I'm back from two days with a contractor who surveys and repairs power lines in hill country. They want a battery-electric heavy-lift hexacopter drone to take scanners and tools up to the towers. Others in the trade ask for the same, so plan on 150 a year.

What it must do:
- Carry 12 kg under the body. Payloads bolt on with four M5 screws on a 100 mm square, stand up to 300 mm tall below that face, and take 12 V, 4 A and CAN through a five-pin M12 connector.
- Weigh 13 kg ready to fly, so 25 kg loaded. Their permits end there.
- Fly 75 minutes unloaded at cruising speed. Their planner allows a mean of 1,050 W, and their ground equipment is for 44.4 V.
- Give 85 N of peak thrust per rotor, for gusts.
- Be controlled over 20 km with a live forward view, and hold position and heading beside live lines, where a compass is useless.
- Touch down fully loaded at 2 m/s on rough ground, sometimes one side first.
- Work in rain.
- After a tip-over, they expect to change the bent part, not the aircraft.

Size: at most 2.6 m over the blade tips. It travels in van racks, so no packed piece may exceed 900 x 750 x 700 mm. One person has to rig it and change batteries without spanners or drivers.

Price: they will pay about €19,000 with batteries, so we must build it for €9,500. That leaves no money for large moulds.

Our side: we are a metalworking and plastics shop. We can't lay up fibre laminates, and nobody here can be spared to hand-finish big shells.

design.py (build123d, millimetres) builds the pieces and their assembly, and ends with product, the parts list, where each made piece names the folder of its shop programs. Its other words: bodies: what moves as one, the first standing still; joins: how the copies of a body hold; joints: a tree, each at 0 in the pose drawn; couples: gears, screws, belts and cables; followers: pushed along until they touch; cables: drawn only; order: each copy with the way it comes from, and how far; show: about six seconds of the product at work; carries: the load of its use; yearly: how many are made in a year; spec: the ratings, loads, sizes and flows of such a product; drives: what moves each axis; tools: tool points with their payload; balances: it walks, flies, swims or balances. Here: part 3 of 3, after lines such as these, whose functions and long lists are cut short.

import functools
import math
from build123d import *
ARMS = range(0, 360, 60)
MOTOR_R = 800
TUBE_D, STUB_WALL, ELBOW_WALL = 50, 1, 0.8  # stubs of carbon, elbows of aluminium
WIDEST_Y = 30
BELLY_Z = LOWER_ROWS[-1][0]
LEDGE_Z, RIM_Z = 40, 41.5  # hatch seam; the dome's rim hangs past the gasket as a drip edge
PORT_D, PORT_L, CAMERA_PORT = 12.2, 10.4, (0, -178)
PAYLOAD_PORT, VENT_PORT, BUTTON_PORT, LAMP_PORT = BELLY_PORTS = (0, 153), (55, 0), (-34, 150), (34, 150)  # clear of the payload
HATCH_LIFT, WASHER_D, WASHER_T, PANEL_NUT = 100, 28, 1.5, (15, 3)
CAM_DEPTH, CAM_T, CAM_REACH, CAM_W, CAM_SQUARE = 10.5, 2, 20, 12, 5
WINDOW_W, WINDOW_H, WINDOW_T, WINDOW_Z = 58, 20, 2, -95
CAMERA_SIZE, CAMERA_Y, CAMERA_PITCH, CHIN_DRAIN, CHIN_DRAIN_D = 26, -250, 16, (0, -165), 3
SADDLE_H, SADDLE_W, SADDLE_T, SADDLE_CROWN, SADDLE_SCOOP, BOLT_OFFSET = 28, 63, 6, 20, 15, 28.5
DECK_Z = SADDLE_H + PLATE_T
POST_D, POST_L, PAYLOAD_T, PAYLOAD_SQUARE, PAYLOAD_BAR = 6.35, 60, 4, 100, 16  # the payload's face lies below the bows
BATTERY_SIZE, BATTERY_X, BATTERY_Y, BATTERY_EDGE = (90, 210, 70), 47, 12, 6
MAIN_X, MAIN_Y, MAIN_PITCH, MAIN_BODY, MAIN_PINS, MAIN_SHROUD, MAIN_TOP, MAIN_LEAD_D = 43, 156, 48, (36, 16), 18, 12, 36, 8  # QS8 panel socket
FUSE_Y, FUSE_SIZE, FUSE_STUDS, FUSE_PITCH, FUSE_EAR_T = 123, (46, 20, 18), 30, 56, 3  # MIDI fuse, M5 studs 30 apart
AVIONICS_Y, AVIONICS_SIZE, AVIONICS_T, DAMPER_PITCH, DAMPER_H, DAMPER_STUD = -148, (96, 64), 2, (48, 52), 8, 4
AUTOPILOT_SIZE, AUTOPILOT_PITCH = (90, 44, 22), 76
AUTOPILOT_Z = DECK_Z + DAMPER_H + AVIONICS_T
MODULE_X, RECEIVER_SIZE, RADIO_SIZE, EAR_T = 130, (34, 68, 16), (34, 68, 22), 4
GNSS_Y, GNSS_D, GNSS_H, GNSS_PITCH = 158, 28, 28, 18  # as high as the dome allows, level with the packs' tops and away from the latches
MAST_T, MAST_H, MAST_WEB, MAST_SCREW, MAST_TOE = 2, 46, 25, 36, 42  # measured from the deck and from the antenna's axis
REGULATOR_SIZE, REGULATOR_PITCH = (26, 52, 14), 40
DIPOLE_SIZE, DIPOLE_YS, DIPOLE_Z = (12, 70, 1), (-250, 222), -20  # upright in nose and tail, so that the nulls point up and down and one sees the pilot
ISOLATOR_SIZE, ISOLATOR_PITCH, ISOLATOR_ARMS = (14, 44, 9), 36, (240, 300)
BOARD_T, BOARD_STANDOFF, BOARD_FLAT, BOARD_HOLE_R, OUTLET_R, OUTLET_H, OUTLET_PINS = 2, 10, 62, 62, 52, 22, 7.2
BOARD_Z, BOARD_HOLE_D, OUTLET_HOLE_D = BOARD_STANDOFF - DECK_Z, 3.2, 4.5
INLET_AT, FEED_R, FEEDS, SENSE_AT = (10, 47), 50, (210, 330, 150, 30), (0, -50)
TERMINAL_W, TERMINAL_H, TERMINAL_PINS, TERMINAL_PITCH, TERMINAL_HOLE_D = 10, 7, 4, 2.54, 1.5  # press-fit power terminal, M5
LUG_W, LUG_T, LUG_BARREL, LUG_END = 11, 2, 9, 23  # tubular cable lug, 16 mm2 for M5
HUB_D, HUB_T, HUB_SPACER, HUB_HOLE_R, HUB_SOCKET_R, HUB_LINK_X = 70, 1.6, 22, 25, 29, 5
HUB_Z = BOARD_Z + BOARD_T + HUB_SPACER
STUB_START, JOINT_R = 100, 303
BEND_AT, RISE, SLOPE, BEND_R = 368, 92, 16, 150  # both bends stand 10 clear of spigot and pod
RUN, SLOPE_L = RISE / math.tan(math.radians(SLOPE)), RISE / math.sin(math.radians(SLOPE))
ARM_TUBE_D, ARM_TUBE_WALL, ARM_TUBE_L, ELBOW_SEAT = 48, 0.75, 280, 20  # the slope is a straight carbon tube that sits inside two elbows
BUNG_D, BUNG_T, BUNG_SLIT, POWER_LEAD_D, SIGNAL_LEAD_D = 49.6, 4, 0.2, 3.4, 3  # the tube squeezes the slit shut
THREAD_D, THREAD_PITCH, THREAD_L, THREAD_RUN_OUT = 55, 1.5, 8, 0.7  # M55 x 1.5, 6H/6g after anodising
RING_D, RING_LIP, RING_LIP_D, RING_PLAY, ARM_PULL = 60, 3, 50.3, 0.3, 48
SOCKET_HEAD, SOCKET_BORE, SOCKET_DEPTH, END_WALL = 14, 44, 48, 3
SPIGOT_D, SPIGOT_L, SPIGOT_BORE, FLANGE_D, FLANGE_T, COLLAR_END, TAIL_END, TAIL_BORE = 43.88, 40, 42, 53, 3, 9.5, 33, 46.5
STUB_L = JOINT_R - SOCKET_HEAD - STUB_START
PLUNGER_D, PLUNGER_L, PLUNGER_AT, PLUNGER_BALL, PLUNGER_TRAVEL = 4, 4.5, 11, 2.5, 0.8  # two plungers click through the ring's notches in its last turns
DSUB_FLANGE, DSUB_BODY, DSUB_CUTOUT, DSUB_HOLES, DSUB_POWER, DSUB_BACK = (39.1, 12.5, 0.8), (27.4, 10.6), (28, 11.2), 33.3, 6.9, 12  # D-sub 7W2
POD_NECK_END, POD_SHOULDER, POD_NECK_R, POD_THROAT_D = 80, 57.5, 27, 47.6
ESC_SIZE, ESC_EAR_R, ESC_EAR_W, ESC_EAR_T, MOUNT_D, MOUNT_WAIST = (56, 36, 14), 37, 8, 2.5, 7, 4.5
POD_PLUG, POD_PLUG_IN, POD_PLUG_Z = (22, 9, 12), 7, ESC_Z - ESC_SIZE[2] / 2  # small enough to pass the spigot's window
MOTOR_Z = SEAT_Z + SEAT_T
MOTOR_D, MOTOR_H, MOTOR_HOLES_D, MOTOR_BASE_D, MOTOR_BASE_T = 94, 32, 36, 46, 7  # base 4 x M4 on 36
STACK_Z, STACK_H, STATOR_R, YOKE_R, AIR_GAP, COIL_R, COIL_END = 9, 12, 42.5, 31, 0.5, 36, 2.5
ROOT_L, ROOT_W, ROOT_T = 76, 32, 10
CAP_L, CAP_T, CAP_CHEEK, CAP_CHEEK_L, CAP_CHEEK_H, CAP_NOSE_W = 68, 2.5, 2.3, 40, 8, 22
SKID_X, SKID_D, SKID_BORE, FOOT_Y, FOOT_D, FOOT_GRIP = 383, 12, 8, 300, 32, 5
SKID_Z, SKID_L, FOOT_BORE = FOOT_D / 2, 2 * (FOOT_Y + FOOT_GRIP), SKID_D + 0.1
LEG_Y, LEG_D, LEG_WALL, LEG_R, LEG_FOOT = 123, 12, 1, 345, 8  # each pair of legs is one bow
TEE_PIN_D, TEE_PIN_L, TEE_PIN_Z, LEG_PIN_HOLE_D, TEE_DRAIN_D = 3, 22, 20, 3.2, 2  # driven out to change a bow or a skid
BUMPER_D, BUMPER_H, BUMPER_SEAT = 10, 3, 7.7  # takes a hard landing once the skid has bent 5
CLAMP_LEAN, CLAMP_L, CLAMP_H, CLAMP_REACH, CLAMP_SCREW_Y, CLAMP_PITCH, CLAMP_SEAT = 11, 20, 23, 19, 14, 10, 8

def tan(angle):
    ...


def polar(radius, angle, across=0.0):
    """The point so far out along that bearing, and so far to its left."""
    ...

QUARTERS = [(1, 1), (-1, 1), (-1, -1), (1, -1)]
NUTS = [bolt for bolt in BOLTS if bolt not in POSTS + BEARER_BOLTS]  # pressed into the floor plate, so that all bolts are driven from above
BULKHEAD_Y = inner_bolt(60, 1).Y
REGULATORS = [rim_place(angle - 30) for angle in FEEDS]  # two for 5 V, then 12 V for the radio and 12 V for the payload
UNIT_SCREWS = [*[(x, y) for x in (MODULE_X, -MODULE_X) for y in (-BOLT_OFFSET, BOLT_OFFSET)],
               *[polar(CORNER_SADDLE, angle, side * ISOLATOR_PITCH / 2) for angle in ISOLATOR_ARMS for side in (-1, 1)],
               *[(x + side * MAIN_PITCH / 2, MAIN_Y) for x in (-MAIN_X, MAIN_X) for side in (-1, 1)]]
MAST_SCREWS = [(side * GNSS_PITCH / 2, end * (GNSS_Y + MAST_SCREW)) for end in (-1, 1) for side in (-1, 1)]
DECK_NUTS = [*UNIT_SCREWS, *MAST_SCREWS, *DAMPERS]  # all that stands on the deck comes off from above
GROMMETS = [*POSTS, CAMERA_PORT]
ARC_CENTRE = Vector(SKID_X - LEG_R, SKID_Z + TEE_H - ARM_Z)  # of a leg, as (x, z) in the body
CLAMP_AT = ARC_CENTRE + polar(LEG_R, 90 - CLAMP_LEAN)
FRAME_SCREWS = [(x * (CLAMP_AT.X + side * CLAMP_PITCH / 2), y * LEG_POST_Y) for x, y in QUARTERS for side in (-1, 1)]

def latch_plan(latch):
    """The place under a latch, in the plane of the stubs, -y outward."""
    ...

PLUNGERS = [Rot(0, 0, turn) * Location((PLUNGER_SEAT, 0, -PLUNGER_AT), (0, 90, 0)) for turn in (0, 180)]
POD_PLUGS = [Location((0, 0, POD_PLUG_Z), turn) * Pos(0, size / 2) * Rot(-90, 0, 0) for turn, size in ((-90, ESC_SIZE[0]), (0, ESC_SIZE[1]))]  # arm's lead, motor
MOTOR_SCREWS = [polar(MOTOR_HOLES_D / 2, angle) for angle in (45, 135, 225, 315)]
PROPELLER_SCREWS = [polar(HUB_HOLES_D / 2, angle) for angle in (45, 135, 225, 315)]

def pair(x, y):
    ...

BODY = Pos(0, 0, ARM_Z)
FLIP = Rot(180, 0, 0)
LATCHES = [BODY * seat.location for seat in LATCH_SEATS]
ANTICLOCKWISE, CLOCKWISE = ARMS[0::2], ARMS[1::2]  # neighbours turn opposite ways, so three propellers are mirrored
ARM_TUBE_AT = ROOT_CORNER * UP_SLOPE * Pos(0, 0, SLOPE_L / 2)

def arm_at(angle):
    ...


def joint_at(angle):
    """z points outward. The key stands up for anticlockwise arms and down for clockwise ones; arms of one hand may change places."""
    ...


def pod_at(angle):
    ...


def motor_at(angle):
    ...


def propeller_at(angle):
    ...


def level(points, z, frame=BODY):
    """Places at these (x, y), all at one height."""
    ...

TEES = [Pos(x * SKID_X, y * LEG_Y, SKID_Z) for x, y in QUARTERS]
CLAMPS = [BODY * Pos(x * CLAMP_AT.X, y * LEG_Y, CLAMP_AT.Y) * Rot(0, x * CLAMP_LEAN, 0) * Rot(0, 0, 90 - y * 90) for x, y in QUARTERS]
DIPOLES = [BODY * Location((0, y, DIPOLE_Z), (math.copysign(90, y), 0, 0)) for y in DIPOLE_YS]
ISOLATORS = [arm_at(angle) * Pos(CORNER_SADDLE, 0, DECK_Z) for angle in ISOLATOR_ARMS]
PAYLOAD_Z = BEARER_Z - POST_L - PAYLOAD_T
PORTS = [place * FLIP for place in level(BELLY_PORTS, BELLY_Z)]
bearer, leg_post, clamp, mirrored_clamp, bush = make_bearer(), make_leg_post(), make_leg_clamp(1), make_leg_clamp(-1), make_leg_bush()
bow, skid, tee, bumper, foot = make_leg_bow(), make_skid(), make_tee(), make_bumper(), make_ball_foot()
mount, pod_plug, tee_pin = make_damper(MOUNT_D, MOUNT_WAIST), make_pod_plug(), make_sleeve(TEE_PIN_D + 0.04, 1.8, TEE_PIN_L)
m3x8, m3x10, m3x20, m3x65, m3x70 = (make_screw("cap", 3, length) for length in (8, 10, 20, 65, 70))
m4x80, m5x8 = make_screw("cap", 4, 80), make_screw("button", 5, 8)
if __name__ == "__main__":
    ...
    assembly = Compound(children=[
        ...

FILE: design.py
        *[place * m3x20 for angle in ARMS for place in level(PROPELLER_SCREWS, ROOT_T + CAP_T, propeller_at(angle))],  # Propeller screw, thread lock

        *[place * clamp for place in CLAMPS[0::2]],  # Leg clamp
        *[place * mirrored_clamp for place in CLAMPS[1::2]],  # Mirrored leg clamp
        *[place * bush for place in CLAMPS],  # Leg bush
        *[place * FLIP * m4x80 for place in level(FRAME_SCREWS, CLAMP_AT.Y - CLAMP_SEAT)],  # Leg post screw, thread lock
        *[Pos(0, y, SKID_Z) * bow for y in (LEG_Y, -LEG_Y)],  # Leg bow
        *[place * tee for place in TEES],  # Tee
        *[place * Pos(0, TEE_PIN_L / 2, TEE_PIN_Z) * Rot(90, 0, 0) * tee_pin for place in TEES],  # Tee pin
        *[place * Pos(0, 0, -BUMPER_SEAT) * bumper for place in TEES],  # Tee bumper
        *[Pos(x, 0, SKID_Z) * Rot(90, 0, 0) * skid for x in (SKID_X, -SKID_X)],  # Skid
        *[Pos(x * SKID_X, y * FOOT_Y, SKID_Z) * Rot(-y * 90, 0, 0) * foot for x, y in QUARTERS],  # Ball foot
    ])


# ---------------------------------------------------------------- product

RED, BLACK, BLACK_METAL = "#c8242e paint", "black plastic", "#1e1e20 anodised"
AL, AL_HARD, AL_SHEET = "aluminium 6061-T6", "aluminium 7075-T6", "aluminium 5052-H32"
UP, DOWN, RIGHT, LEFT, BEHIND, AHEAD = [0, 0, 1], [0, 0, -1], [1, 0, 0], [-1, 0, 0], [0, 1, 0], [0, -1, 0]
LOCKED = ", thread lock"


def made(name, material, finish, **words):
    return {name: {"folder": name.lower().replace(" ", "_"), "material": material, "finish": finish, **words}}


def bought(name, what, grams, finish=BLACK, **words):
    return {name: {"bought": what, "grams": grams, "finish": finish, **words}}


def tapped(points, d, start, end):
    pitch = {3: 0.5, 4: 0.7, 5: 0.8}[d]
    return [{"male": False, "d": d, "pitch": pitch, "from": [Vector(p).X, Vector(p).Y, start], "to": [Vector(p).X, Vector(p).Y, end]} for p in points]


def fine_thread(male, d, pitch, start, end):
    return [{"male": male, "d": d, "pitch": pitch, "from": [0, 0, start], "to": [0, 0, end]}]


def copies(name, first, last=None):
    return [f"{name}-{k}" for k in range(first, (last or first) + 1)]


def own(name, arm, count=1):
    """The copies of a piece that belong to one arm."""
    return copies(name, (arm - 1) * count + 1, arm * count)


def spot(place, point=(0, 0, 0)):
    return [round(v, 3) for v in (place * Pos(*point)).position]


def way(place, direction=(0, 0, 1)):
    return [round(v, 5) for v in ((place * Pos(*direction)).position - place.position).normalized()]


def put(names, source=None, travel=40):
    step = {"put": [names] if isinstance(names, str) else names}
    return {**step, "from": source, "travel": travel} if source else step


def group(name, *steps):
    return {"group": name, "steps": list(steps)}


NUMBERED = list(enumerate(ARMS, 1))
MOTOR = "brushless outrunner motor 8512, 36N42P, 100 rpm/V, 44.4 V 1400 W, sensorless, with two 6802 bearings"
CARBON_TUBE = "roll-wrapped high-modulus carbon tube {:g} x {:g}, {:g} long, 180 GPa along it and 18 GPa in shear"
PROPELLER = "carbon propeller 29.5 x 9.5 inch, two blades"
WING_LATCH = "sealed quarter-turn latch M12 with detents, wing knob"
PLUNGER, PANEL_NUT_NAME = "press-fit ball plunger 4 x 4.5, stainless, 10 N", "aluminium panel nut M12 x 1, 15 across flats"
KEEPERS = [f"{side} keeper-1" for side in ("Nose", "Tail", "Right", "Left")]
STRIPS = ["Nose strip-1", *copies("Front strip", 1, 2), *copies("Rear strip", 1, 2), "Tail strip-1"]
SEALANTS = [f"{quarter} sealant" for quarter in ("Rear right", "Rear left", "Front left", "Front right")]
STUD_THREAD = tapped([(0, 0)], 3, 0.1 - CAM_DEPTH - CAM_T, 7.1 - CAM_DEPTH - CAM_T)
PORT_THREAD, NUT_THREAD = fine_thread(True, 12, 1, 0, -PORT_L), fine_thread(False, 12, 1, 0, PANEL_NUT[1])
MOUNT_THREADS = tapped([(0, 0)], 3, DAMPER_H, DAMPER_H / 2) + fine_thread(True, 3, 0.5, 0, -DAMPER_STUD)

pieces = {
    **made("Lower hull", "PC-ABS", RED), **made("Upper hull", "PC-ABS", RED), **made("Dome", "PC-ABS", RED),
    **made("Hatch gasket", "foam", "#7a1a20 plastic"), **made("Cable bung", "foam", BLACK), **made("Dome flange", "PC-ABS", BLACK),
    **made("Nose strip", "PA12", RED), **made("Front strip", "PA12", RED), **made("Rear strip", "PA12", RED), **made("Tail strip", "PA12", RED),
    **made("Nose keeper", "PA12", BLACK), **made("Tail keeper", "PA12", BLACK), **made("Right keeper", "PA12", BLACK), **made("Left keeper", "PA12", BLACK),
    **made("Latch cam", "stainless steel 304", "stainless steel"), **made("Latch washer", AL, "aluminium"),
    **made("Chin box", "PA12", RED), **made("Camera window", "acrylic", "#201518 plastic"),
    **made("Floor plate", AL, BLACK_METAL), **made("Deck", AL, BLACK_METAL), **made("Saddle", AL, "aluminium"), **made("Bulkhead", AL, "aluminium"),
    **made("Bearer", AL_HARD, BLACK_METAL), **made("Leg post", AL, BLACK_METAL),
    **made("Payload plate", AL, BLACK_METAL), **made("Antenna mast", AL_SHEET, BLACK_METAL),
    **made("Battery tray", AL_SHEET, BLACK_METAL), **made("Battery pad", "foam", BLACK), **made("Avionics plate", AL_HARD, BLACK_METAL),
    **made("Power board", "FR4", "green plastic"), **made("Signal hub", "FR4", "green plastic"),
    **made("Arm socket", AL, BLACK_METAL, threads=fine_thread(True, THREAD_D, THREAD_PITCH, 0, -THREAD_L - THREAD_RUN_OUT)),
    **made("Arm spigot", AL_HARD, BLACK_METAL),
    **made("Lock ring", AL, BLACK_METAL, threads=fine_thread(False, THREAD_D, THREAD_PITCH, -THREAD_L, 0)),
    **made("Root elbow", AL, RED), **made("Pod elbow", AL, RED),
    **made("Motor pod", "PA6-GF30", RED), **made("Motor seat", AL, "aluminium"), **made("Propeller cap", AL, "#a82438 anodised"),
    **made("Leg clamp", AL, BLACK_METAL), **made("Mirrored leg clamp", AL, BLACK_METAL), **made("Leg bush", "rubber EPDM", "black rubber"),
    **made("Leg bow", "alloy steel 42CrMo4", "#1e1e20 paint"), **made("Tee", "PA6-GF30", BLACK), **made("Ball foot", "rubber EPDM", "black rubber"),

    **bought("Stub tube", CARBON_TUBE.format(TUBE_D, TUBE_D - 2 * STUB_WALL, STUB_L), 46, "#1e1e20 plastic", material="carbon fibre"),
    **bought("Arm tube", CARBON_TUBE.format(ARM_TUBE_D, ARM_TUBE_D - 2 * ARM_TUBE_WALL, ARM_TUBE_L), 49, RED, material="carbon fibre"),  # painted with its elbows
    **bought("Skid", "pultruded carbon tube 12 x 8, 610 long", 59, "#1e1e20 plastic", material="carbon fibre"),
    **bought("Tee pin", "spring pin ISO 8752 3 x 22, stainless", 0.8, "stainless steel", material="stainless steel"),
    **bought("Plunger case", PLUNGER, 0.25, "stainless steel", material="stainless steel"),
    **bought("Plunger ball", PLUNGER, 0.06, "stainless steel", material="stainless steel"),
    **bought("Retaining ring", "spiral retaining ring for a shaft of 50, light series, stainless", 2, "blackened steel", material="stainless steel",
             flexible=True),
    **bought("Motor stator", MOTOR, 120, BLACK_METAL, material="aluminium", threads=tapped(MOTOR_SCREWS, 4, 0, MOTOR_BASE_T)),
    **bought("Motor winding", MOTOR, 70, "copper", material="copper"),
    **bought("Motor magnet ring", MOTOR, 80, "blackened steel", material="steel"),
    **bought("Motor rotor", MOTOR, 45, "aluminium", material="aluminium", threads=tapped(PROPELLER_SCREWS, 3, MOTOR_H, MOTOR_H - 8)),
    **bought("Motor bearing outer ring", MOTOR, 4.5, "steel", material="steel"), **bought("Motor bearing inner ring", MOTOR, 2.5, "steel", material="steel"),
    **bought("Motor circlip", MOTOR, 0.7, "steel", material="steel"),
    **bought("Propeller CCW", PROPELLER + ", anticlockwise", 95, "#3a3c3e plastic", material="carbon fibre"),
    **bought("Propeller CW", PROPELLER + ", clockwise", 95, "#3a3c3e plastic", material="carbon fibre"),
    **bought("Speed controller", "potted FOC speed controller 12S, 60 V 60 A, opto-isolated PWM input and speed output", 65, BLACK_METAL, material="aluminium"),
    **bought("Controller mount", "bobbin mount 7 x 8 of high-damping silicone, 0.9 N/mm in shear, loss factor 0.3, M3 stud and M3 nut", 0.9, "#5080c0 plastic",
             threads=MOUNT_THREADS),
    **bought("Controller plug", "keyed XT60 plug with four signal contacts, 60 A", 4.5, "yellow plastic"),
    **bought("Motor plug", "keyed MR60 plug, three poles, 60 A", 4.5, "yellow plastic"),
    **bought("Main terminal", "press-fit power terminal 10 x 10, 16 pins, M5, 180 A", 4.8, "tin", material="brass", threads=tapped([(0, 0)], 5, TERMINAL_H, 0)),
    **bought("Cable lug", "tubular cable lug 16 mm2 M5, tinned, with an insulating sleeve", 4.5, "tin", material="copper"),
    **bought("Data isolator", "galvanic CAN isolator 2.5 kV with an isolated 5 V supply and keyed sockets", 5),
    **bought("Stub connector", "D-sub 7W2 socket, 2 x 40 A and 5 signal contacts", 11, "steel"),
    **bought("Arm connector", "D-sub 7W2 plug, 2 x 40 A and 5 signal contacts", 10, "steel"),
    **bought("Battery", "semi-solid lithium battery 6S 22.2 V 32 Ah with protection, thermistor and CAN data lead", 2750, "#33373c plastic"),
    **bought("Battery strap", "hook-and-loop strap 20 x 400", 6, material="fabric"),
    **bought("Main fuse", "MIDI fuse 58 V 125 A in a covered holder", 25),
    **bought("Battery socket", "QS8-S anti-spark panel socket, 150 A lasting, 300 A peak", 24),
    **bought("Battery plug", "QS8-S plug, 150 A lasting, 300 A peak", 18),
    **bought("Arm outlet", "XT60 board socket with its plug, 60 A", 7, "yellow plastic"),
    **bought("Avionics regulator", "step-down regulator 60 V to 5.2 V 5 A", 22, threads=tapped(pair(0, REGULATOR_PITCH), 3, 0, 6)),

    **bought("Radio regulator", "step-down regulator 60 V to 12 V 3 A", 22, threads=tapped(pair(0, REGULATOR_PITCH), 3, 0, 6)),
    **bought("Payload regulator", "step-down regulator 60 V to 12 V, limited to 4 A, short-circuit proof", 26, threads=tapped(pair(0, REGULATOR_PITCH), 3, 0, 6)),
    **bought("Flight controller", "flight controller 5 V with three IMUs, compass and barometer", 75, threads=tapped(pair(AUTOPILOT_PITCH, 0), 3, 0, 6)),
    **bought("RTK receiver", "dual-antenna RTK GNSS receiver 5 V", 35),
    **bought("RTK antenna", "helical multiband GNSS antenna", 18, threads=tapped(pair(GNSS_PITCH, 0), 3, 0, 6)),
    **bought("Link radio", "20 km control and video radio 12 V 6 W, fan cooled", 70),
    **bought("Link antenna", "self-adhesive dipole antenna 2.4 GHz", 3),
    **bought("Camera", "forward camera 12 V 2 W", 25, threads=tapped(pair(CAMERA_PITCH, 0), 3, 0, 6)),
    **bought("Damper", "silicone bobbin mount 9 x 8, M3 stud and M3 nut", 1.2, "#5080c0 plastic", threads=MOUNT_THREADS),
    # The four ports and the latches come with a gasket under the flange, which also keeps their nuts tight
    **bought("Payload socket", "M12 panel socket, 5 pins, 12 V 4 A and CAN, IP67 also when unplugged", 9, "steel", threads=PORT_THREAD),
    **bought("Breather vent", "membrane vent M12 x 1", 2, threads=PORT_THREAD),
    **bought("Arming button", "sealed piezo button M12, 5 V, with a lit ring", 6, "aluminium", threads=PORT_THREAD),
    **bought("Status lamp", "sealed three-colour lamp with sounder M12, 5 V 0.3 W", 5, "white plastic", threads=PORT_THREAD),
    **bought("Port nut", PANEL_NUT_NAME, 0.7, "aluminium", material="aluminium", threads=NUT_THREAD),
    **bought("Latch nut", PANEL_NUT_NAME, 0.7, "aluminium", material="aluminium", threads=NUT_THREAD),
    **bought("Grommet", "grommet 6 x 9 x 13, EPDM", 0.5, "black rubber", material="rubber EPDM"),
    **{name: {"bought": "polyurethane sealant", "grams": 0.5, "finish": "black rubber", "material": "rubber"} for name in SEALANTS},
    **bought("Spigot rivet", "closed-end blind rivet 3.2 x 6.5, ISO 15973", 0.4, "aluminium", material="aluminium", set=True),
    **bought("Elbow rivet", "closed-end blind rivet 3.2 x 8, ISO 16585, stainless", 0.6, RED, material="stainless steel", set=True),
    **bought("Pod rivet", "closed-end blind rivet 3.2 x 8, ISO 15973", 0.4, "aluminium", material="aluminium", set=True),
    **bought("Latch housing", WING_LATCH, 3, RED, material="aluminium", threads=PORT_THREAD),
    **bought("Latch stud", WING_LATCH, 6, RED, material="aluminium", threads=STUD_THREAD),
    **bought("Payload post", "round spacer 6.35 x 60, tapped M3 at both ends", 4.4, "aluminium", material="aluminium", threads=tapped([(0, 0)], 3, 0, POST_L)),
    **bought("Hub spacer", "hexagon spacer M3 x 22, tapped both ends", 1, "aluminium", material="aluminium", threads=tapped([(0, 0)], 3, 0, HUB_SPACER)),

    **{name: {"bought": standard} for standard, names in {
        "ISO7380 M3x5": [use + LOCKED for use in ("Avionics screw", "Stub connector screw", "Arm connector screw")],
        "ISO7380 M3x6": [use + LOCKED for use in ("Camera screw", "Cam screw", "Board screw", "Regulator screw", "Controller screw", "Antenna screw", "Mast screw")],
        "ISO7380 M3x8": ["Deck screw" + LOCKED], "ISO4762 M3x8": [use + LOCKED for use in ("Seat screw", "Holder screw")],
        "ISO4762 M3x20": ["Propeller screw" + LOCKED], "ISO4762 M3x65": ["Saddle bolt" + LOCKED, "Bearer bolt" + LOCKED], "ISO4762 M3x70": ["Post bolt" + LOCKED],
        "ISO4762 M3x10": ["Payload screw" + LOCKED], "ISO4762 M4x80": ["Leg post screw" + LOCKED], "ISO7380 M5x8": ["Terminal screw" + LOCKED],
        "ISO10642 M3x6": ["Tray screw" + LOCKED], "ISO10642 M4x10": ["Motor screw" + LOCKED], "TAPPING 2.9x9.5": ["Chin screw"],
        "CLINCH M3": ["Saddle nut", "Holder nut", "Deck nut"], "CLINCH M4": ["Leg post nut"], "CLINCH M5": ["Payload nut"],
        "ISO7089 M3": ["Cam washer"], "INSERT M3x5": ["Pod insert"],
        "STANDOFF M3x10": ["Board standoff"], "STANDOFF M3x4": ["Tray standoff"], "ISO2338 4x6": ["Key pin"], "ISO2338 3x6": ["Stub dowel"],
        "ORING 41x1.5": ["Spigot seal"], "FOOT 10x3": ["Tee bumper"],
    }.items() for name in names},
}


def propeller_of(arm):
    return f"Propeller {'CCW' if arm % 2 else 'CW'}-{(arm + 1) // 2}"


def clamp_of(quarter):
    return f"{'Leg' if quarter % 2 else 'Mirrored leg'} clamp-{(quarter + 1) // 2}"


def motor_parts(arm, turning):
    if turning:
        return [f"Motor rotor-{arm}", f"Motor magnet ring-{arm}", f"Motor circlip-{arm}", *own("Motor bearing inner ring", arm, 2)]
    return [f"Motor stator-{arm}", f"Motor winding-{arm}", *own("Motor bearing outer ring", arm, 2)]


LATCH_UNITS = {f"{side} latch": [f"Latch housing-{k}", f"Latch stud-{k}"] for k, side in enumerate(("nose", "tail", "right", "left"), 1)}
bodies = {"frame": ["Floor plate-1"],
          "hatch": ["Dome-1", "Dome flange-1", *[fixed for fixed, _ in LATCH_UNITS.values()], *copies("Latch washer", 1, 4), *copies("Latch nut", 1, 4)],
          **{latch: [unit[1], *[f"{name}-{k}" for name in ("Latch cam", "Cam washer", "Cam screw" + LOCKED)]] for k, (latch, unit) in enumerate(LATCH_UNITS.items(), 1)}}
joints, drives, couples, followers, joins = [], [], [], [], []
for arm, angle in NUMBERED:
    bodies[f"arm {arm}"] = [
        *[f"{name}-{arm}" for name in ("Arm tube", "Root elbow", "Pod elbow", "Arm spigot", "Spigot seal", "Retaining ring", "Arm connector", "Spigot rivet",
                                       "Pod rivet", "Motor pod", "Motor seat", "Speed controller", "Controller plug", "Motor plug")], *own("Elbow rivet", arm, 2),
        *own("Arm connector screw" + LOCKED, arm, 2), *own("Pod insert", arm, 4), *own("Seat screw" + LOCKED, arm, 4), *own("Controller screw" + LOCKED, arm, 4),
        *own("Controller mount", arm, 4), *own("Motor screw" + LOCKED, arm, 4), f"Cable bung-{arm + len(ARMS)}", *motor_parts(arm, False)]
    bodies[f"ring {arm}"] = [f"Lock ring-{arm}"]
    bodies[f"rotor {arm}"] = [*motor_parts(arm, True), propeller_of(arm), f"Propeller cap-{arm}", *own("Propeller screw" + LOCKED, arm, 4)]
    coupling = {"at": spot(joint_at(angle)), "axis": way(joint_at(angle))}
    joints += [
        {"name": f"arm {arm}", "type": "slide", "on": "frame", "moves": f"arm {arm}", **coupling, "range": [0, ARM_PULL], "comes_out": True,
         "holds_by": [f"Lock ring-{arm}", f"Arm socket-{arm}"]},
        {"name": f"ring {arm}", "type": "hinge", "on": f"arm {arm}", "moves": f"ring {arm}", **coupling, "range": [0, 360 * ARM_PULL / THREAD_PITCH],
         "holds_by": [f"Plunger ball-{2 * arm}", f"Lock ring-{arm}"]},
        {"name": f"rotor {arm}", "type": "hinge", "on": f"arm {arm}", "moves": f"rotor {arm}", "at": spot(motor_at(angle)), "axis": UP}]
    for k, place in enumerate(PLUNGERS, 2 * arm - 1):
        bodies[f"plunger {k}"] = [f"Plunger ball-{k}"]
        joints.append({"name": f"plunger {k}", "type": "slide", "on": "frame", "moves": f"plunger {k}", "at": spot(joint_at(angle) * place),
                       "axis": way(joint_at(angle) * place), "range": [0.1 - PLUNGER_TRAVEL, 0.1]})
        followers.append({"joint": f"plunger {k}", "between": [f"Plunger ball-{k}", f"Lock ring-{arm}"], "toward": 1})
        joins.append([f"Plunger case-{k}", f"Arm socket-{arm}", "press"])
    drives.append({"joint": f"rotor {arm}", "by": [f"Motor stator-{arm}", f"Motor rotor-{arm}"], "rated": 1.8, "peak": 3.0, "speed": 3800 * 6})
    # The thread draws the arm over the last 8 of its way; over the rest it is pushed by hand
    couples.append({"follows": f"arm {arm}", "drive": f"ring {arm}", "ratio": THREAD_PITCH / 360, "between": [f"Arm socket-{arm}", f"Lock ring-{arm}"]})
    stub_name, tube_name, root_name, tip_name = (f"{name}-{arm}" for name in ("Stub tube", "Arm tube", "Root elbow", "Pod elbow"))
    # Toughened epoxy with glass beads keeps the carbon off the anodised aluminium; pins and rivets are set wet in it
    joins += [[f"Arm socket-{arm}", stub_name, "glue"], [f"Arm spigot-{arm}", root_name, "glue"], [f"Motor pod-{arm}", tip_name, "glue"],
              [root_name, tube_name, "glue"], [tip_name, tube_name, "glue"], *[[rivet_name, tube_name, "stake"] for rivet_name in own("Elbow rivet", arm, 2)],
              [f"Spigot rivet-{arm}", f"Arm spigot-{arm}", "stake"], [f"Pod rivet-{arm}", tip_name, "stake"],
              [f"Cable bung-{arm}", stub_name, "press"], [f"Cable bung-{arm + len(ARMS)}", tip_name, "press"],
              [f"Key pin-{arm}", f"Arm socket-{arm}", "glue"], [f"Stub dowel-{arm}", f"Saddle-{2 * arm - 1}", "glue"],
              *[[insert_name, f"Motor pod-{arm}", "press"] for insert_name in own("Pod insert", arm, 4)], [f"Arm outlet-{arm}", "Power board-1", "solder"],
              ["Lower hull-1", stub_name, "glue"], ["Upper hull-1", stub_name, "glue"],
              [f"Board standoff-{arm}", "Floor plate-1", "press"],
              *[[f"{plug}-{arm}", f"Speed controller-{arm}", "press"] for plug in ("Controller plug", "Motor plug")],  # by sprung contacts
              *[[saddle_name, stub_name, "glue"] for saddle_name in own("Saddle", arm, 2)]]  # epoxy, cured with the frame bolted up
joints.append({"name": "hatch", "type": "slide", "on": "frame", "moves": "hatch", "at": spot(BODY, (0, WIDEST_Y, LEDGE_Z)), "axis": UP,
               "range": [0, HATCH_LIFT], "after": {latch: 90 for latch in LATCH_UNITS}, "comes_out": True, "holds_by": "hand"})
joins += [["Hatch gasket-1", "Upper hull-1", "glue"], ["Camera window-1", "Chin box-1", "glue"],
          ["Dome flange-1", "Dome-1", "glue"], *[[keeper, "Upper hull-1", "glue"] for keeper in KEEPERS],
          *[[nut, "Floor plate-1", "press"] for nut in copies("Saddle nut", 1, len(NUTS)) + copies("Leg post nut", 1, len(FRAME_SCREWS))],
          *[[strip, hull, "glue"] for strip in STRIPS for hull in ("Lower hull-1", "Upper hull-1")],  # with elastic adhesive, about 1 thick on the band
          *[[name, plate, "glue"] for name in copies("Bulkhead", 1, 2) for plate in ("Floor plate-1", "Deck-1")],  # the saddles' epoxy, along its edges and in the slots
          *[[nut, "Deck-1", "press"] for nut in copies("Deck nut", 1, len(DECK_NUTS))]]
for (latch, unit), place in zip(LATCH_UNITS.items(), LATCHES):
    joints.append({"name": latch, "type": "hinge", "on": "hatch", "moves": latch, "at": spot(place), "axis": way(place), "range": [0, 90], "holds_by": unit[::-1]})
for k, strip in enumerate((STRIPS[0], STRIPS[-1]), 1):
    joins += [[f"Link antenna-{k}", strip, "glue"], [f"Holder nut-{k}", "Floor plate-1", "press"], [f"Main terminal-{k}", "Power board-1", "press"],
              [f"Battery plug-{k}", f"Battery socket-{k}", "press"]]  # a plug is held by its sprung contacts and comes out by hand
for k, ((x, y), sealant) in enumerate(zip(QUARTERS, SEALANTS), 1):
    skid_name, bow_name = f"Skid-{1 if x > 0 else 2}", f"Leg bow-{1 if y > 0 else 2}"
    joins += [[clamp_of(k), f"Leg bush-{k}", "press"], [f"Leg bush-{k}", bow_name, "press"], [f"Tee pin-{k}", f"Tee-{k}", "press"], [f"Tee-{k}", skid_name, "glue"],
              [f"Tee bumper-{k}", f"Tee-{k}", "glue"], [f"Ball foot-{k}", skid_name, "glue"],
              [f"{sealant}-1", "Lower hull-1", "glue"], [f"{sealant}-1", f"Leg post-{k}", "glue"],
              [f"Payload nut-{k}", "Payload plate-1", "press"], [f"Tray standoff-{k}", "Deck-1", "press"],
              [f"Battery pad-{k}", "Battery tray-1", "glue"],
              [f"Battery strap-{k}", f"Battery-{(k + 1) // 2}", "tie"], [f"Battery strap-{k}", "Battery tray-1", "tie"]]  # closed by hook and loop


def stub_steps(arm, angle):
    out, inward = way(joint_at(angle)), way(joint_at(angle), DOWN)
    return group(f"stub {arm}", put(f"Arm socket-{arm}"), put(f"Stub connector-{arm}", out, 70), put(own("Stub connector screw" + LOCKED, arm, 2), out, 60),
                 *[put([f"Plunger case-{k}", f"Plunger ball-{k}"], way(joint_at(angle) * place), 10) for k, place in enumerate(PLUNGERS, 2 * arm - 1)],
                 put(f"Stub tube-{arm}", inward, 50), put(f"Key pin-{arm}", way(joint_at(angle), RIGHT), 10), put(f"Cable bung-{arm}", inward, 10),
                 put(f"Saddle-{2 * arm}", inward, 100), put(f"Saddle-{2 * arm - 1}", inward, 20), put(f"Stub dowel-{arm}", UP, 10))


def arm_steps(arm, angle):
    out, inward, slope = way(joint_at(angle)), way(joint_at(angle), DOWN), arm_at(angle) * ARM_TUBE_AT
    return [
        group(f"pod {arm}", put(f"Motor pod-{arm}"), put(own("Pod insert", arm, 4), UP)),
        group(f"drive {arm}", put(f"Motor seat-{arm}"), put(motor_parts(arm, False) + motor_parts(arm, True), UP),
              put(own("Motor screw" + LOCKED, arm, 4), DOWN), put(own("Controller mount", arm, 4), DOWN), put(f"Speed controller-{arm}", DOWN),
              put(own("Controller screw" + LOCKED, arm, 4), DOWN),
              *[put(f"{plug}-{arm}", way(pod_at(angle) * place), 15) for plug, place in zip(("Controller plug", "Motor plug"), POD_PLUGS)]),
        group(f"arm {arm}", put(f"Arm spigot-{arm}"), {**put(f"Spigot seal-{arm}"), "in_place": "opened"},
              put(f"Arm connector-{arm}", inward, 20), put(own("Arm connector screw" + LOCKED, arm, 2), inward, 20),
              put(f"Lock ring-{arm}", out, 50), {**put(f"Retaining ring-{arm}"), "in_place": "opened"},
              put(f"Root elbow-{arm}", out, 30), put(f"Spigot rivet-{arm}", DOWN, 10), put(f"Arm tube-{arm}", way(slope), 30), put(f"Pod elbow-{arm}", way(slope), 30),
              put(own("Elbow rivet", arm, 2), way(slope, RIGHT), 10), put(f"Cable bung-{arm + len(ARMS)}", out, 10),
              put(f"@pod {arm}", out, 30), put(f"Pod rivet-{arm}", DOWN, 10), put(f"@drive {arm}", UP, 50), put(own("Seat screw" + LOCKED, arm, 4), UP, 50)),
        put(f"@arm {arm}", out, 60)]


def bow_steps(bow_number):
    """Each clamp is run up its leg with the bush in it, before the skids close the ends."""
    quarters, steps = (2 * bow_number - 1, 2 * bow_number), []
    for k in quarters:
        x, y = QUARTERS[k - 1]
        arc = {"at": spot(BODY, (x * ARC_CENTRE.X, y * LEG_Y, ARC_CENTRE.Y)), "axis": BEHIND, "angle": x * (90 - CLAMP_LEAN)}
        steps += [group(f"clamp {k}", put(clamp_of(k)), put(f"Leg bush-{k}", way(CLAMPS[k - 1], RIGHT), 30)), {**put(f"@clamp {k}", DOWN, 50), "turn": arc}]
    return [group(f"bow {bow_number}", put(f"Leg bow-{bow_number}"), *steps), put(f"@bow {bow_number}", DOWN, 30),
            put(own("Leg post screw" + LOCKED, bow_number, 4), DOWN, 85)]


def skid_steps(side, rear, front):
    return [group(f"skid {side}", put(f"Skid-{side}"), put(f"Tee-{front}", AHEAD, 210), put(f"Tee-{rear}", BEHIND, 210),
                  put([f"Tee bumper-{front}", f"Tee bumper-{rear}"], DOWN, 10), put(f"Ball foot-{front}", AHEAD, 25), put(f"Ball foot-{rear}", BEHIND, 25)),
            put(f"@skid {side}", DOWN, 35), put(f"Tee pin-{front}", AHEAD, 30), put(f"Tee pin-{rear}", BEHIND, 30)]


def latch_steps(k, unit, place):
    return [put(unit, way(place)),
            *[put(f"{name}-{k}", way(place, DOWN), 15) for name in ("Latch washer", "Latch nut", "Latch cam", "Cam washer", "Cam screw" + LOCKED)]]


order = [
    put("Floor plate-1"), put(copies("Board standoff", 1, 6) + copies("Holder nut", 1, 2) + copies("Saddle nut", 1, len(NUTS)), DOWN),
    put(copies("Leg post nut", 1, len(FRAME_SCREWS)), UP), put(copies("Bearer", 1, 4), DOWN),
    put("Main fuse-1", UP), put(copies("Holder screw" + LOCKED, 1, 2), UP),
    group("power board", put("Power board-1"), put(copies("Main terminal", 1, 2), UP), put(copies("Arm outlet", 1, 6), UP),
          put(copies("Hub spacer", 1, 3), UP), put(copies("Board screw" + LOCKED, 1, 3), DOWN)),
    put("@power board", UP), put("Signal hub-1", UP), put(copies("Board screw" + LOCKED, 4, 12), UP),
    *[step for arm, angle in NUMBERED for step in (stub_steps(arm, angle), put(f"@stub {arm}", UP, 60))],
    put(copies("Bulkhead", 1, 2), UP, 60),
    group("deck", put("Deck-1"), put(copies("Tray standoff", 1, 4) + copies("Deck nut", 1, len(DECK_NUTS)), DOWN),
          put([*copies("Avionics regulator", 1, 2), "Radio regulator-1", "Payload regulator-1"], DOWN), put(copies("Regulator screw" + LOCKED, 1, 8), UP)),
    put("@deck", UP), put(copies("Saddle bolt" + LOCKED, 1, len(NUTS)) + copies("Bearer bolt" + LOCKED, 1, 4) + copies("Post bolt" + LOCKED, 1, 4), UP, 75),
    put(copies("Payload post", 1, 4), DOWN),
    group("chin", put("Chin box-1"), put("Camera window-1", AHEAD, 10), {"put": ["Camera-1"], "path": [[0, 25, 0], [0, 0, 60]]},
          put(copies("Camera screw" + LOCKED, 1, 2), DOWN)),
    group("lower hull", put("Lower hull-1"), put(["Payload socket-1", "Breather vent-1", "Arming button-1", "Status lamp-1"], DOWN),
          put(copies("Port nut", 1, len(PORTS)), UP), {**put(copies("Grommet", 1, len(GROMMETS))), "in_place": "opened"},
          put("@chin", DOWN), put(copies("Chin screw", 1, 4), UP), put(STRIPS, UP, 65),
          *[put(f"Link antenna-{k}", way(place), 10) for k, place in enumerate(DIPOLES, 1)]),
    put("@lower hull", DOWN, 95), put(copies("Leg post", 1, 4), DOWN, 60), {**put([f"{sealant}-1" for sealant in SEALANTS]), "in_place": "poured"},
    group("upper hull", put("Upper hull-1"), put("Hatch gasket-1", UP),
          *[put(keeper, way(latch_plan(k), BEHIND), 45) for k, keeper in enumerate(KEEPERS)]),
    put("@upper hull", UP, 80),
    # What wears or fails goes in through the hatch, and comes out the same way
    put(["RTK receiver-1", "Link radio-1", *copies("Data isolator", 1, 2), *copies("Battery socket", 1, 2), *copies("Damper", 1, 4)], UP),
    put(copies("Deck screw" + LOCKED, 1, len(UNIT_SCREWS)), UP),
    # Each socket comes with its two leads soldered on; their lugs pass the deck's cut-out and are screwed to board and fuse from above
    put(copies("Cable lug", 1, 2), UP, 60), put(copies("Terminal screw" + LOCKED, 1, 2), UP, 60),
    group("autopilot", put("Avionics plate-1"), put("Flight controller-1", UP), put(copies("Avionics screw" + LOCKED, 1, 2), DOWN)),
    put("@autopilot", UP), put(copies("Avionics screw" + LOCKED, 3, 6), UP),
    *[step for k in (1, 2) for step in (
        group(f"mast {k}", put(f"Antenna mast-{k}"), put(f"RTK antenna-{k}", UP), put(own("Antenna screw" + LOCKED, k, 2), DOWN)), put(f"@mast {k}", UP))],
    put(copies("Mast screw" + LOCKED, 1, len(MAST_SCREWS)), UP),
    *bow_steps(1), *bow_steps(2), *skid_steps(1, 1, 4), *skid_steps(2, 2, 3),
    group("payload plate", put("Payload plate-1"), put(copies("Payload nut", 1, 4), UP)), put("@payload plate", DOWN),
    put(copies("Payload screw" + LOCKED, 1, 4), DOWN),
    put("Battery tray-1", UP), put(copies("Tray screw" + LOCKED, 1, 4), UP), put(copies("Battery pad", 1, 4), UP),
    *[step for arm, angle in NUMBERED for step in arm_steps(arm, angle)],
    put([propeller_of(arm) for arm, _ in NUMBERED], UP), put(copies("Propeller cap", 1, 6), UP), put(copies("Propeller screw" + LOCKED, 1, 24), UP),
    put(copies("Battery", 1, 2), UP, 80), {**put(copies("Battery strap", 1, 4)), "in_place": "tied"}, put(copies("Battery plug", 1, 2), UP),
    group("dome", put("Dome-1"), put("Dome flange-1", DOWN, 10),
          *[step for k, (unit, place) in enumerate(zip(LATCH_UNITS.values(), LATCHES), 1) for step in latch_steps(k, unit, place)]),
    put("@dome", UP, HATCH_LIFT),  # with all latches turned open
]


def lead(d, colour, frame, *stations, body="frame"):
    """A cable through (point, direction) stations that are given in a frame of their own."""
    return {"d": d, "finish": f"{colour} rubber", "through": [[body, spot(frame, point), way(frame, heading)] for point, heading in stations]}


def at(radius, angle, z):
    return polar(radius, angle) + Vector(0, 0, z)


def along_arm(y):
    """From the back of the arm's connector through both bends and the bung, and in a loop under the speed controller to its plug, so that the drive can be lifted out."""
    reach, slope = BEND_R * tan(SLOPE / 2), Vector(RUN, 0, RISE).normalized()
    low, high = Vector(BEND_AT, y, 0), Vector(BEND_AT + RUN, y, RISE)
    far_end, inlet_z, loop = MOTOR_R + ESC_SIZE[0] / 2 + POD_PLUG[2], RISE + POD_PLUG_Z, 11
    return [((JOINT_R - SPIGOT_L + DSUB_BACK, y, 0), RIGHT), (low - Vector(reach, 0, 0), RIGHT), (low + slope * reach, slope), (high - slope * reach, slope),
            (high + Vector(reach, 0, 0), RIGHT), ((MOTOR_R - POD_SHOULDER + 2, y, RISE), RIGHT), ((far_end - 56, y, inlet_z - 2 * loop), RIGHT),
            ((far_end, y, inlet_z - 2 * loop), RIGHT), ((far_end + loop, y, inlet_z - loop), UP), ((far_end, y, inlet_z), LEFT)]


def into_stub(y):
    return [((STUB_START - 2, y, 0), RIGHT), ((JOINT_R - SOCKET_DEPTH - DSUB_BACK, y, 0), RIGHT)]


def to_autopilot(x, source=AHEAD, z=0):
    """Through the nose bulkhead at that height or from the belly, up through the deck's window behind the flight controller, and over into its top."""
    top = AUTOPILOT_Z + AUTOPILOT_SIZE[2]
    start = (x, -BULKHEAD_Y, z) if source == AHEAD else (x, RISER_Y, -DECK_Z)
    return [(start, source), ((x, RISER_Y, z - RISER_Y - BULKHEAD_Y), UP), ((x, RISER_Y, top), UP), ((x, RISER_Y - 11, top + 11), AHEAD), ((x, RISER_Y - 22, top), DOWN)]


def from_belly(port, x):
    """From a port at the tail, along the belly and up to the flight controller."""
    return [((*port, BELLY_Z + PORT_L), UP), ((port[0] * 0.8 + x * 0.2, port[1] - 22, -48), AHEAD), ((x, RISER_Y + 18, -48), AHEAD), *to_autopilot(x, UP)]


def on_regulator(place, y, inward):
    """The station at a regulator's inner face."""
    return (place * Pos(-REGULATOR_SIZE[0] / 2, y, SADDLE_H - REGULATOR_SIZE[2] / 2)).position, place.x_axis.direction * (-1 if inward else 1)


# Rails and leads
# 44.4 V, 50.4 V full: two packs in series through anti-spark QS8 plugs (150 A), the hard isolator, with the 125 A fuse in the link between them,
#   and 6 AWG with lugs to two M5 terminals on the power board, which is laid for 180 A; 30 A in hover and 75 A loaded. The flight controller limits the sum to 170 A, for 3 seconds.
#   Each rotor: 40 A fuse, XT60 outlet, 14 AWG pair (30 A peak), D-sub power contacts, keyed plug, 60 A speed controller, three phases through a
#   keyed plug to the winding. No brake, no encoder. Each lead's plug passes the D-sub's window, so that leads are made up on the bench and come out whole.
#   Each socket has a throttle line and a speed line of its own, through the D-sub's signal contacts and the hub to the flight controller:
#   the socket gives an arm its number, and a fault in one lead stops one rotor.
#   Each pack reports cells and temperature on its CAN lead, through a galvanic isolator of its own: the upper pack's minus lies 25 V above the avionics'
#   ground, and either pack may be the upper one or be plugged in first.
# 5.2 V, twice 5 A: fused feeds and two regulators, both to the flight controller, which supplies the RTK receiver, the hub, the isolators, the button and the lamp.
#   The power board's monitor has a 3.3 V regulator of its own and gives the flight controller current and voltage on two analogue lines.
# 12 V 3 A: fused feed and radio regulator, to the radio with its fan and on to the camera.
# 12 V 4 A: fused feed and payload regulator, to the payload socket alone. The socket's CAN lead has a port of the flight controller to itself.
# Feeds, signal leads and data leads are sheathed cables of two to eight cores, and antenna leads are coaxial; each is drawn as one strand
# No throttle pulse leaves the flight controller until the arming button under the tail is held, after the dome is shut; holding it again cuts the
#   drives, and the lamp and its sounder tell which. In flight the motor cut is a guarded switch on the remote control.
BOARD_TOP, HUB_TOP, MODULE_END, RISER_Y = BOARD_Z + BOARD_T, HUB_Z + HUB_T, RADIO_SIZE[1] / 2, -119
BULKHEAD_WINDOW_Z = 17  # where the signal leads pass above the bulkhead's cross; the supply leads pass beside it
PACK_FRONT, PACK_BACK, PACK_LEAD_Z = BATTERY_Y - BATTERY_SIZE[1] / 2, BATTERY_Y + BATTERY_SIZE[1] / 2, 90
cables = []
for arm, angle in NUMBERED:
    for side, colour in ((1, "red"), (-1, "black")):
        cables += [lead(POWER_LEAD_D, colour, arm_at(angle), ((OUTLET_R, side * OUTLET_PINS / 2, BOARD_TOP + OUTLET_H), UP), ((OUTLET_R + 12, side * 5, 15), RIGHT),
                        *into_stub(side * DSUB_POWER)),
                   lead(POWER_LEAD_D, colour, arm_at(angle), *along_arm(side * DSUB_POWER), body=f"arm {arm}")]
    cables += [lead(SIGNAL_LEAD_D, "white", arm_at(angle), ((HUB_SOCKET_R, 0, HUB_TOP), UP), ((HUB_SOCKET_R + 16, 0, 22), RIGHT), ((OUTLET_R + 8, 0, 22), RIGHT),
                    *into_stub(0)),
               lead(SIGNAL_LEAD_D, "white", arm_at(angle), *along_arm(0), body=f"arm {arm}")]
    cables += [lead(2.6, "black", pod_at(angle), ((x, ESC_SIZE[1] / 2 + POD_PLUG[2], POD_PLUG_Z), BEHIND), ((x, COIL_R + 2.5, POD_PLUG_Z + 8.5), UP),
                    ((x, COIL_R + 2.5, MOTOR_Z + STACK_Z - COIL_END), UP), body=f"arm {arm}") for x in (-7, 0, 7)]
for side, colour in ((-1, "black"), (1, "red")):
    outer_pin, inlet = side * (MAIN_X + MAIN_PINS / 2), side * INLET_AT[0]
    cables += [lead(MAIN_LEAD_D, colour, BODY * Pos(x + side * MAIN_PINS / 2, 0), ((0, PACK_BACK, PACK_LEAD_Z), BEHIND), ((0, MAIN_Y - 24, PACK_LEAD_Z), BEHIND),
                    ((0, MAIN_Y, DECK_Z + MAIN_TOP), DOWN)) for x in (-MAIN_X, MAIN_X)]
    cables.append(lead(MAIN_LEAD_D, colour, BODY, ((outer_pin, MAIN_Y, DECK_Z - MAIN_SHROUD), DOWN), ((side * 35, 137, -7.5), (-side * 0.9, -1, 0)),
                       ((side * 16, BULKHEAD_Y, -0.5), (-side * 0.35, -1, 0)), ((inlet, INLET_AT[1] + LUG_END, BOARD_TOP + TERMINAL_H + MAIN_LEAD_D / 2), AHEAD)))
    inner_pin = Vector(side * (MAIN_X - MAIN_PINS / 2), MAIN_Y)
    run, fuse_z = Vector(side * FUSE_STUDS / 2, FUSE_Y + FUSE_SIZE[1] / 2) - inner_pin, FUSE_SIZE[2] / 2 - SADDLE_H  # a quarter circle of R30
    cables.append(lead(MAIN_LEAD_D, "yellow", BODY, (inner_pin + (0, 0, DECK_Z - MAIN_SHROUD), DOWN), (inner_pin + (0, 0, fuse_z + run.length), DOWN),
                       (inner_pin + run + (0, 0, fuse_z), run)))
for place, side in zip(ISOLATORS, (-1, 1)):
    pack_port, autopilot_port = ((BODY.inverse() * place * Pos(0, side * y, ISOLATOR_SIZE[2])).position for y in (6, -6))
    cables += [lead(3, "white", BODY, ((side * BATTERY_X, PACK_FRONT, PACK_LEAD_Z), AHEAD), ((side * 78, -138, 80), (side, -1, -0.6)), (pack_port, DOWN)),
               lead(3, "white", BODY, (autopilot_port, UP), ((side * 58, -151, 80), (-side, 0.4, 0)),
                    ((side * 32, AVIONICS_Y + 8, AUTOPILOT_Z + AUTOPILOT_SIZE[2]), DOWN))]
for place, angle, side in zip(REGULATORS, FEEDS, (-1, 1, 1, -1)):
    cables.append(lead(3.5, "red", BODY, (at(FEED_R, angle, BOARD_TOP), UP), (at(FEED_R + 18, angle, 0), polar(1, angle)), on_regulator(place, side * 8, False)))
for place, side in zip(REGULATORS, (-1, 1)):
    cables += [lead(3, "orange", BODY, on_regulator(place, -side * 12, True), ((side * 82, -66, -4), (-side, 0.2, -0.6)), ((side * 40, -70, -12), (-side, -0.3, 0)),
                    *to_autopilot(side * 14)),
               lead(3, "white", BODY, ((side * HUB_LINK_X, 0, HUB_TOP), UP), ((side * 3.5, -16, 20), AHEAD), *to_autopilot(side * 3.5, z=BULKHEAD_WINDOW_Z))]

cables += [
    lead(3, "white", BODY, ((*SENSE_AT, BOARD_TOP), UP), ((0, SENSE_AT[1] - 20, 2), AHEAD), *to_autopilot(0, z=BULKHEAD_WINDOW_Z)),
    *[lead(3, "white", BODY, *from_belly(port, x)) for port, x in ((BUTTON_PORT, -10.5), (PAYLOAD_PORT, -7), (LAMP_PORT, 10.5))],
    lead(3.5, "orange", BODY, on_regulator(REGULATORS[3], -12, True), ((104, 60, 0), DOWN), ((102, 60, -36), DOWN), ((80, 104, -54), (-1, 0.8, 0)),
         ((20, 140, -50), (-1, 0.6, 0)), ((PAYLOAD_PORT[0] + 3, PAYLOAD_PORT[1], BELLY_Z + PORT_L), DOWN)),
    *[lead(2.5, colour, BODY * Pos(x, 0), ((-135, 60, SADDLE_H - REGULATOR_SIZE[2] / 2), AHEAD), ((-MODULE_X - 7, MODULE_END, 42), AHEAD))
      for x, colour in ((-1.5, "orange"), (1.5, "black"))],
    *[lead(3, colour, BODY * Pos(x, 0), ((-MODULE_X - 10, -MODULE_END, 42), AHEAD), ((-114, x - 60, 16), DOWN), ((-108, -62, -32), DOWN),
           ((-50, -108, x - 57), (0.8, -0.6, 0)), ((0, -154, x - 56), AHEAD), ((*CAMERA_PORT, BELLY_Z), DOWN), ((0, -198, WINDOW_Z), AHEAD),
           ((0, CAMERA_Y + CAMERA_SIZE / 2, WINDOW_Z), AHEAD)) for x, colour in ((-1.5, "white"), (1.5, "orange"))],
    *[lead(3, colour, BODY * Pos(0, 0, z), ((side * AUTOPILOT_SIZE[0] / 2, AVIONICS_Y, 52), (side, 0, 0)), ((side * 108, -100, 46), (side * 0.5, 1, 0)),
           ((side * (MODULE_X - 10), -MODULE_END, 40), BEHIND)) for side, z, colour in ((-1, 0, "white"), (1, -2, "white"), (1, 2, "orange"))],
    lead(2.5, "black", BODY, ((MODULE_X + 9, MODULE_END, 38), BEHIND), ((102, 136, 40), (-0.5, 1, 0)), ((50, 180, 56), (-1, 0, 0.8)),
         ((GNSS_D / 2, GNSS_Y, DECK_Z + MAST_H + 5), (-1, -0.5, 0))),
    lead(2.5, "black", BODY, ((MODULE_X + 9, -MODULE_END, 38), AHEAD), ((104, -118, 39), (-0.8, -1, 0)), ((66, -152, 46), (-1, -1, 0.5)),
         ((36, -172, 74), (-1, 0, 0.6)), ((GNSS_D / 2, -GNSS_Y, DECK_Z + MAST_H + 5), (-1, 0.5, 0))),
    lead(2, "black", BODY, ((10 - MODULE_X, -MODULE_END, 48), AHEAD), ((-100, -116, 39), (0.8, -1, 0)), ((-60, -168, 38), (0.4, -1, 0)),
         ((-30, -214, 0), (0.6, -0.5, -1)), ((0, DIPOLE_YS[0] + DIPOLE_SIZE[2], DIPOLE_Z), AHEAD)),
    lead(2, "black", BODY, ((10 - MODULE_X, MODULE_END, 46), BEHIND), ((-104, 124, 39), (0.4, 1, 0)), ((-66, 186, 36), (1, 0.7, -0.3)),
         ((-30, 198, 0), (0.7, 0, -1)), ((0, DIPOLE_YS[1] - DIPOLE_SIZE[2], DIPOLE_Z), BEHIND)),
]

product = {
    "name": "Heavy-lift hexacopter drone", "yearly": 150, "pieces": pieces, "bodies": bodies, "joins": joins, "joints": joints, "drives": drives,
    "couples": couples, "followers": followers, "cables": cables, "order": order, "balances": True,
    "tools": [{"on": "Payload plate-1", "at": spot(BODY, (0, 0, PAYLOAD_Z)), "payload_kg": 12}],
    "carries": [{"on": ["Payload plate-1"], "newtons": 120}],
    "show": [{"move": {f"rotor {arm}": turns * (360 if angle in ANTICLOCKWISE else -360) for arm, angle in NUMBERED}, "seconds": seconds, "steady": True}
             for turns, seconds in ((1, 2), (9, 4))],
    # The grams are the brief's limit; it weighs 15.4 kg with its leads. Gear, frame and supply are sized for the 27.4 kg that the rated payload then makes,
    #   which the rotors lift 1.9 times; where 25 kg is the legal limit, it carries 9.6 kg
    # The watts are the mean of an unloaded flight at cruising speed; hovering takes 1300 W, and empties the packs in 65 minutes.
    "spec": {"grams": 13000, "volts": 44.4, "watts": 1050, "run_hours": 1.25, "use": "outdoor", "mates": [["Payload plate-1", f"holes {PAYLOAD_SQUARE}"]],
             "loads": [{"on": "Motor stator-1", "newtons": 85, "way": UP}]},  # peak thrust of one rotor
}
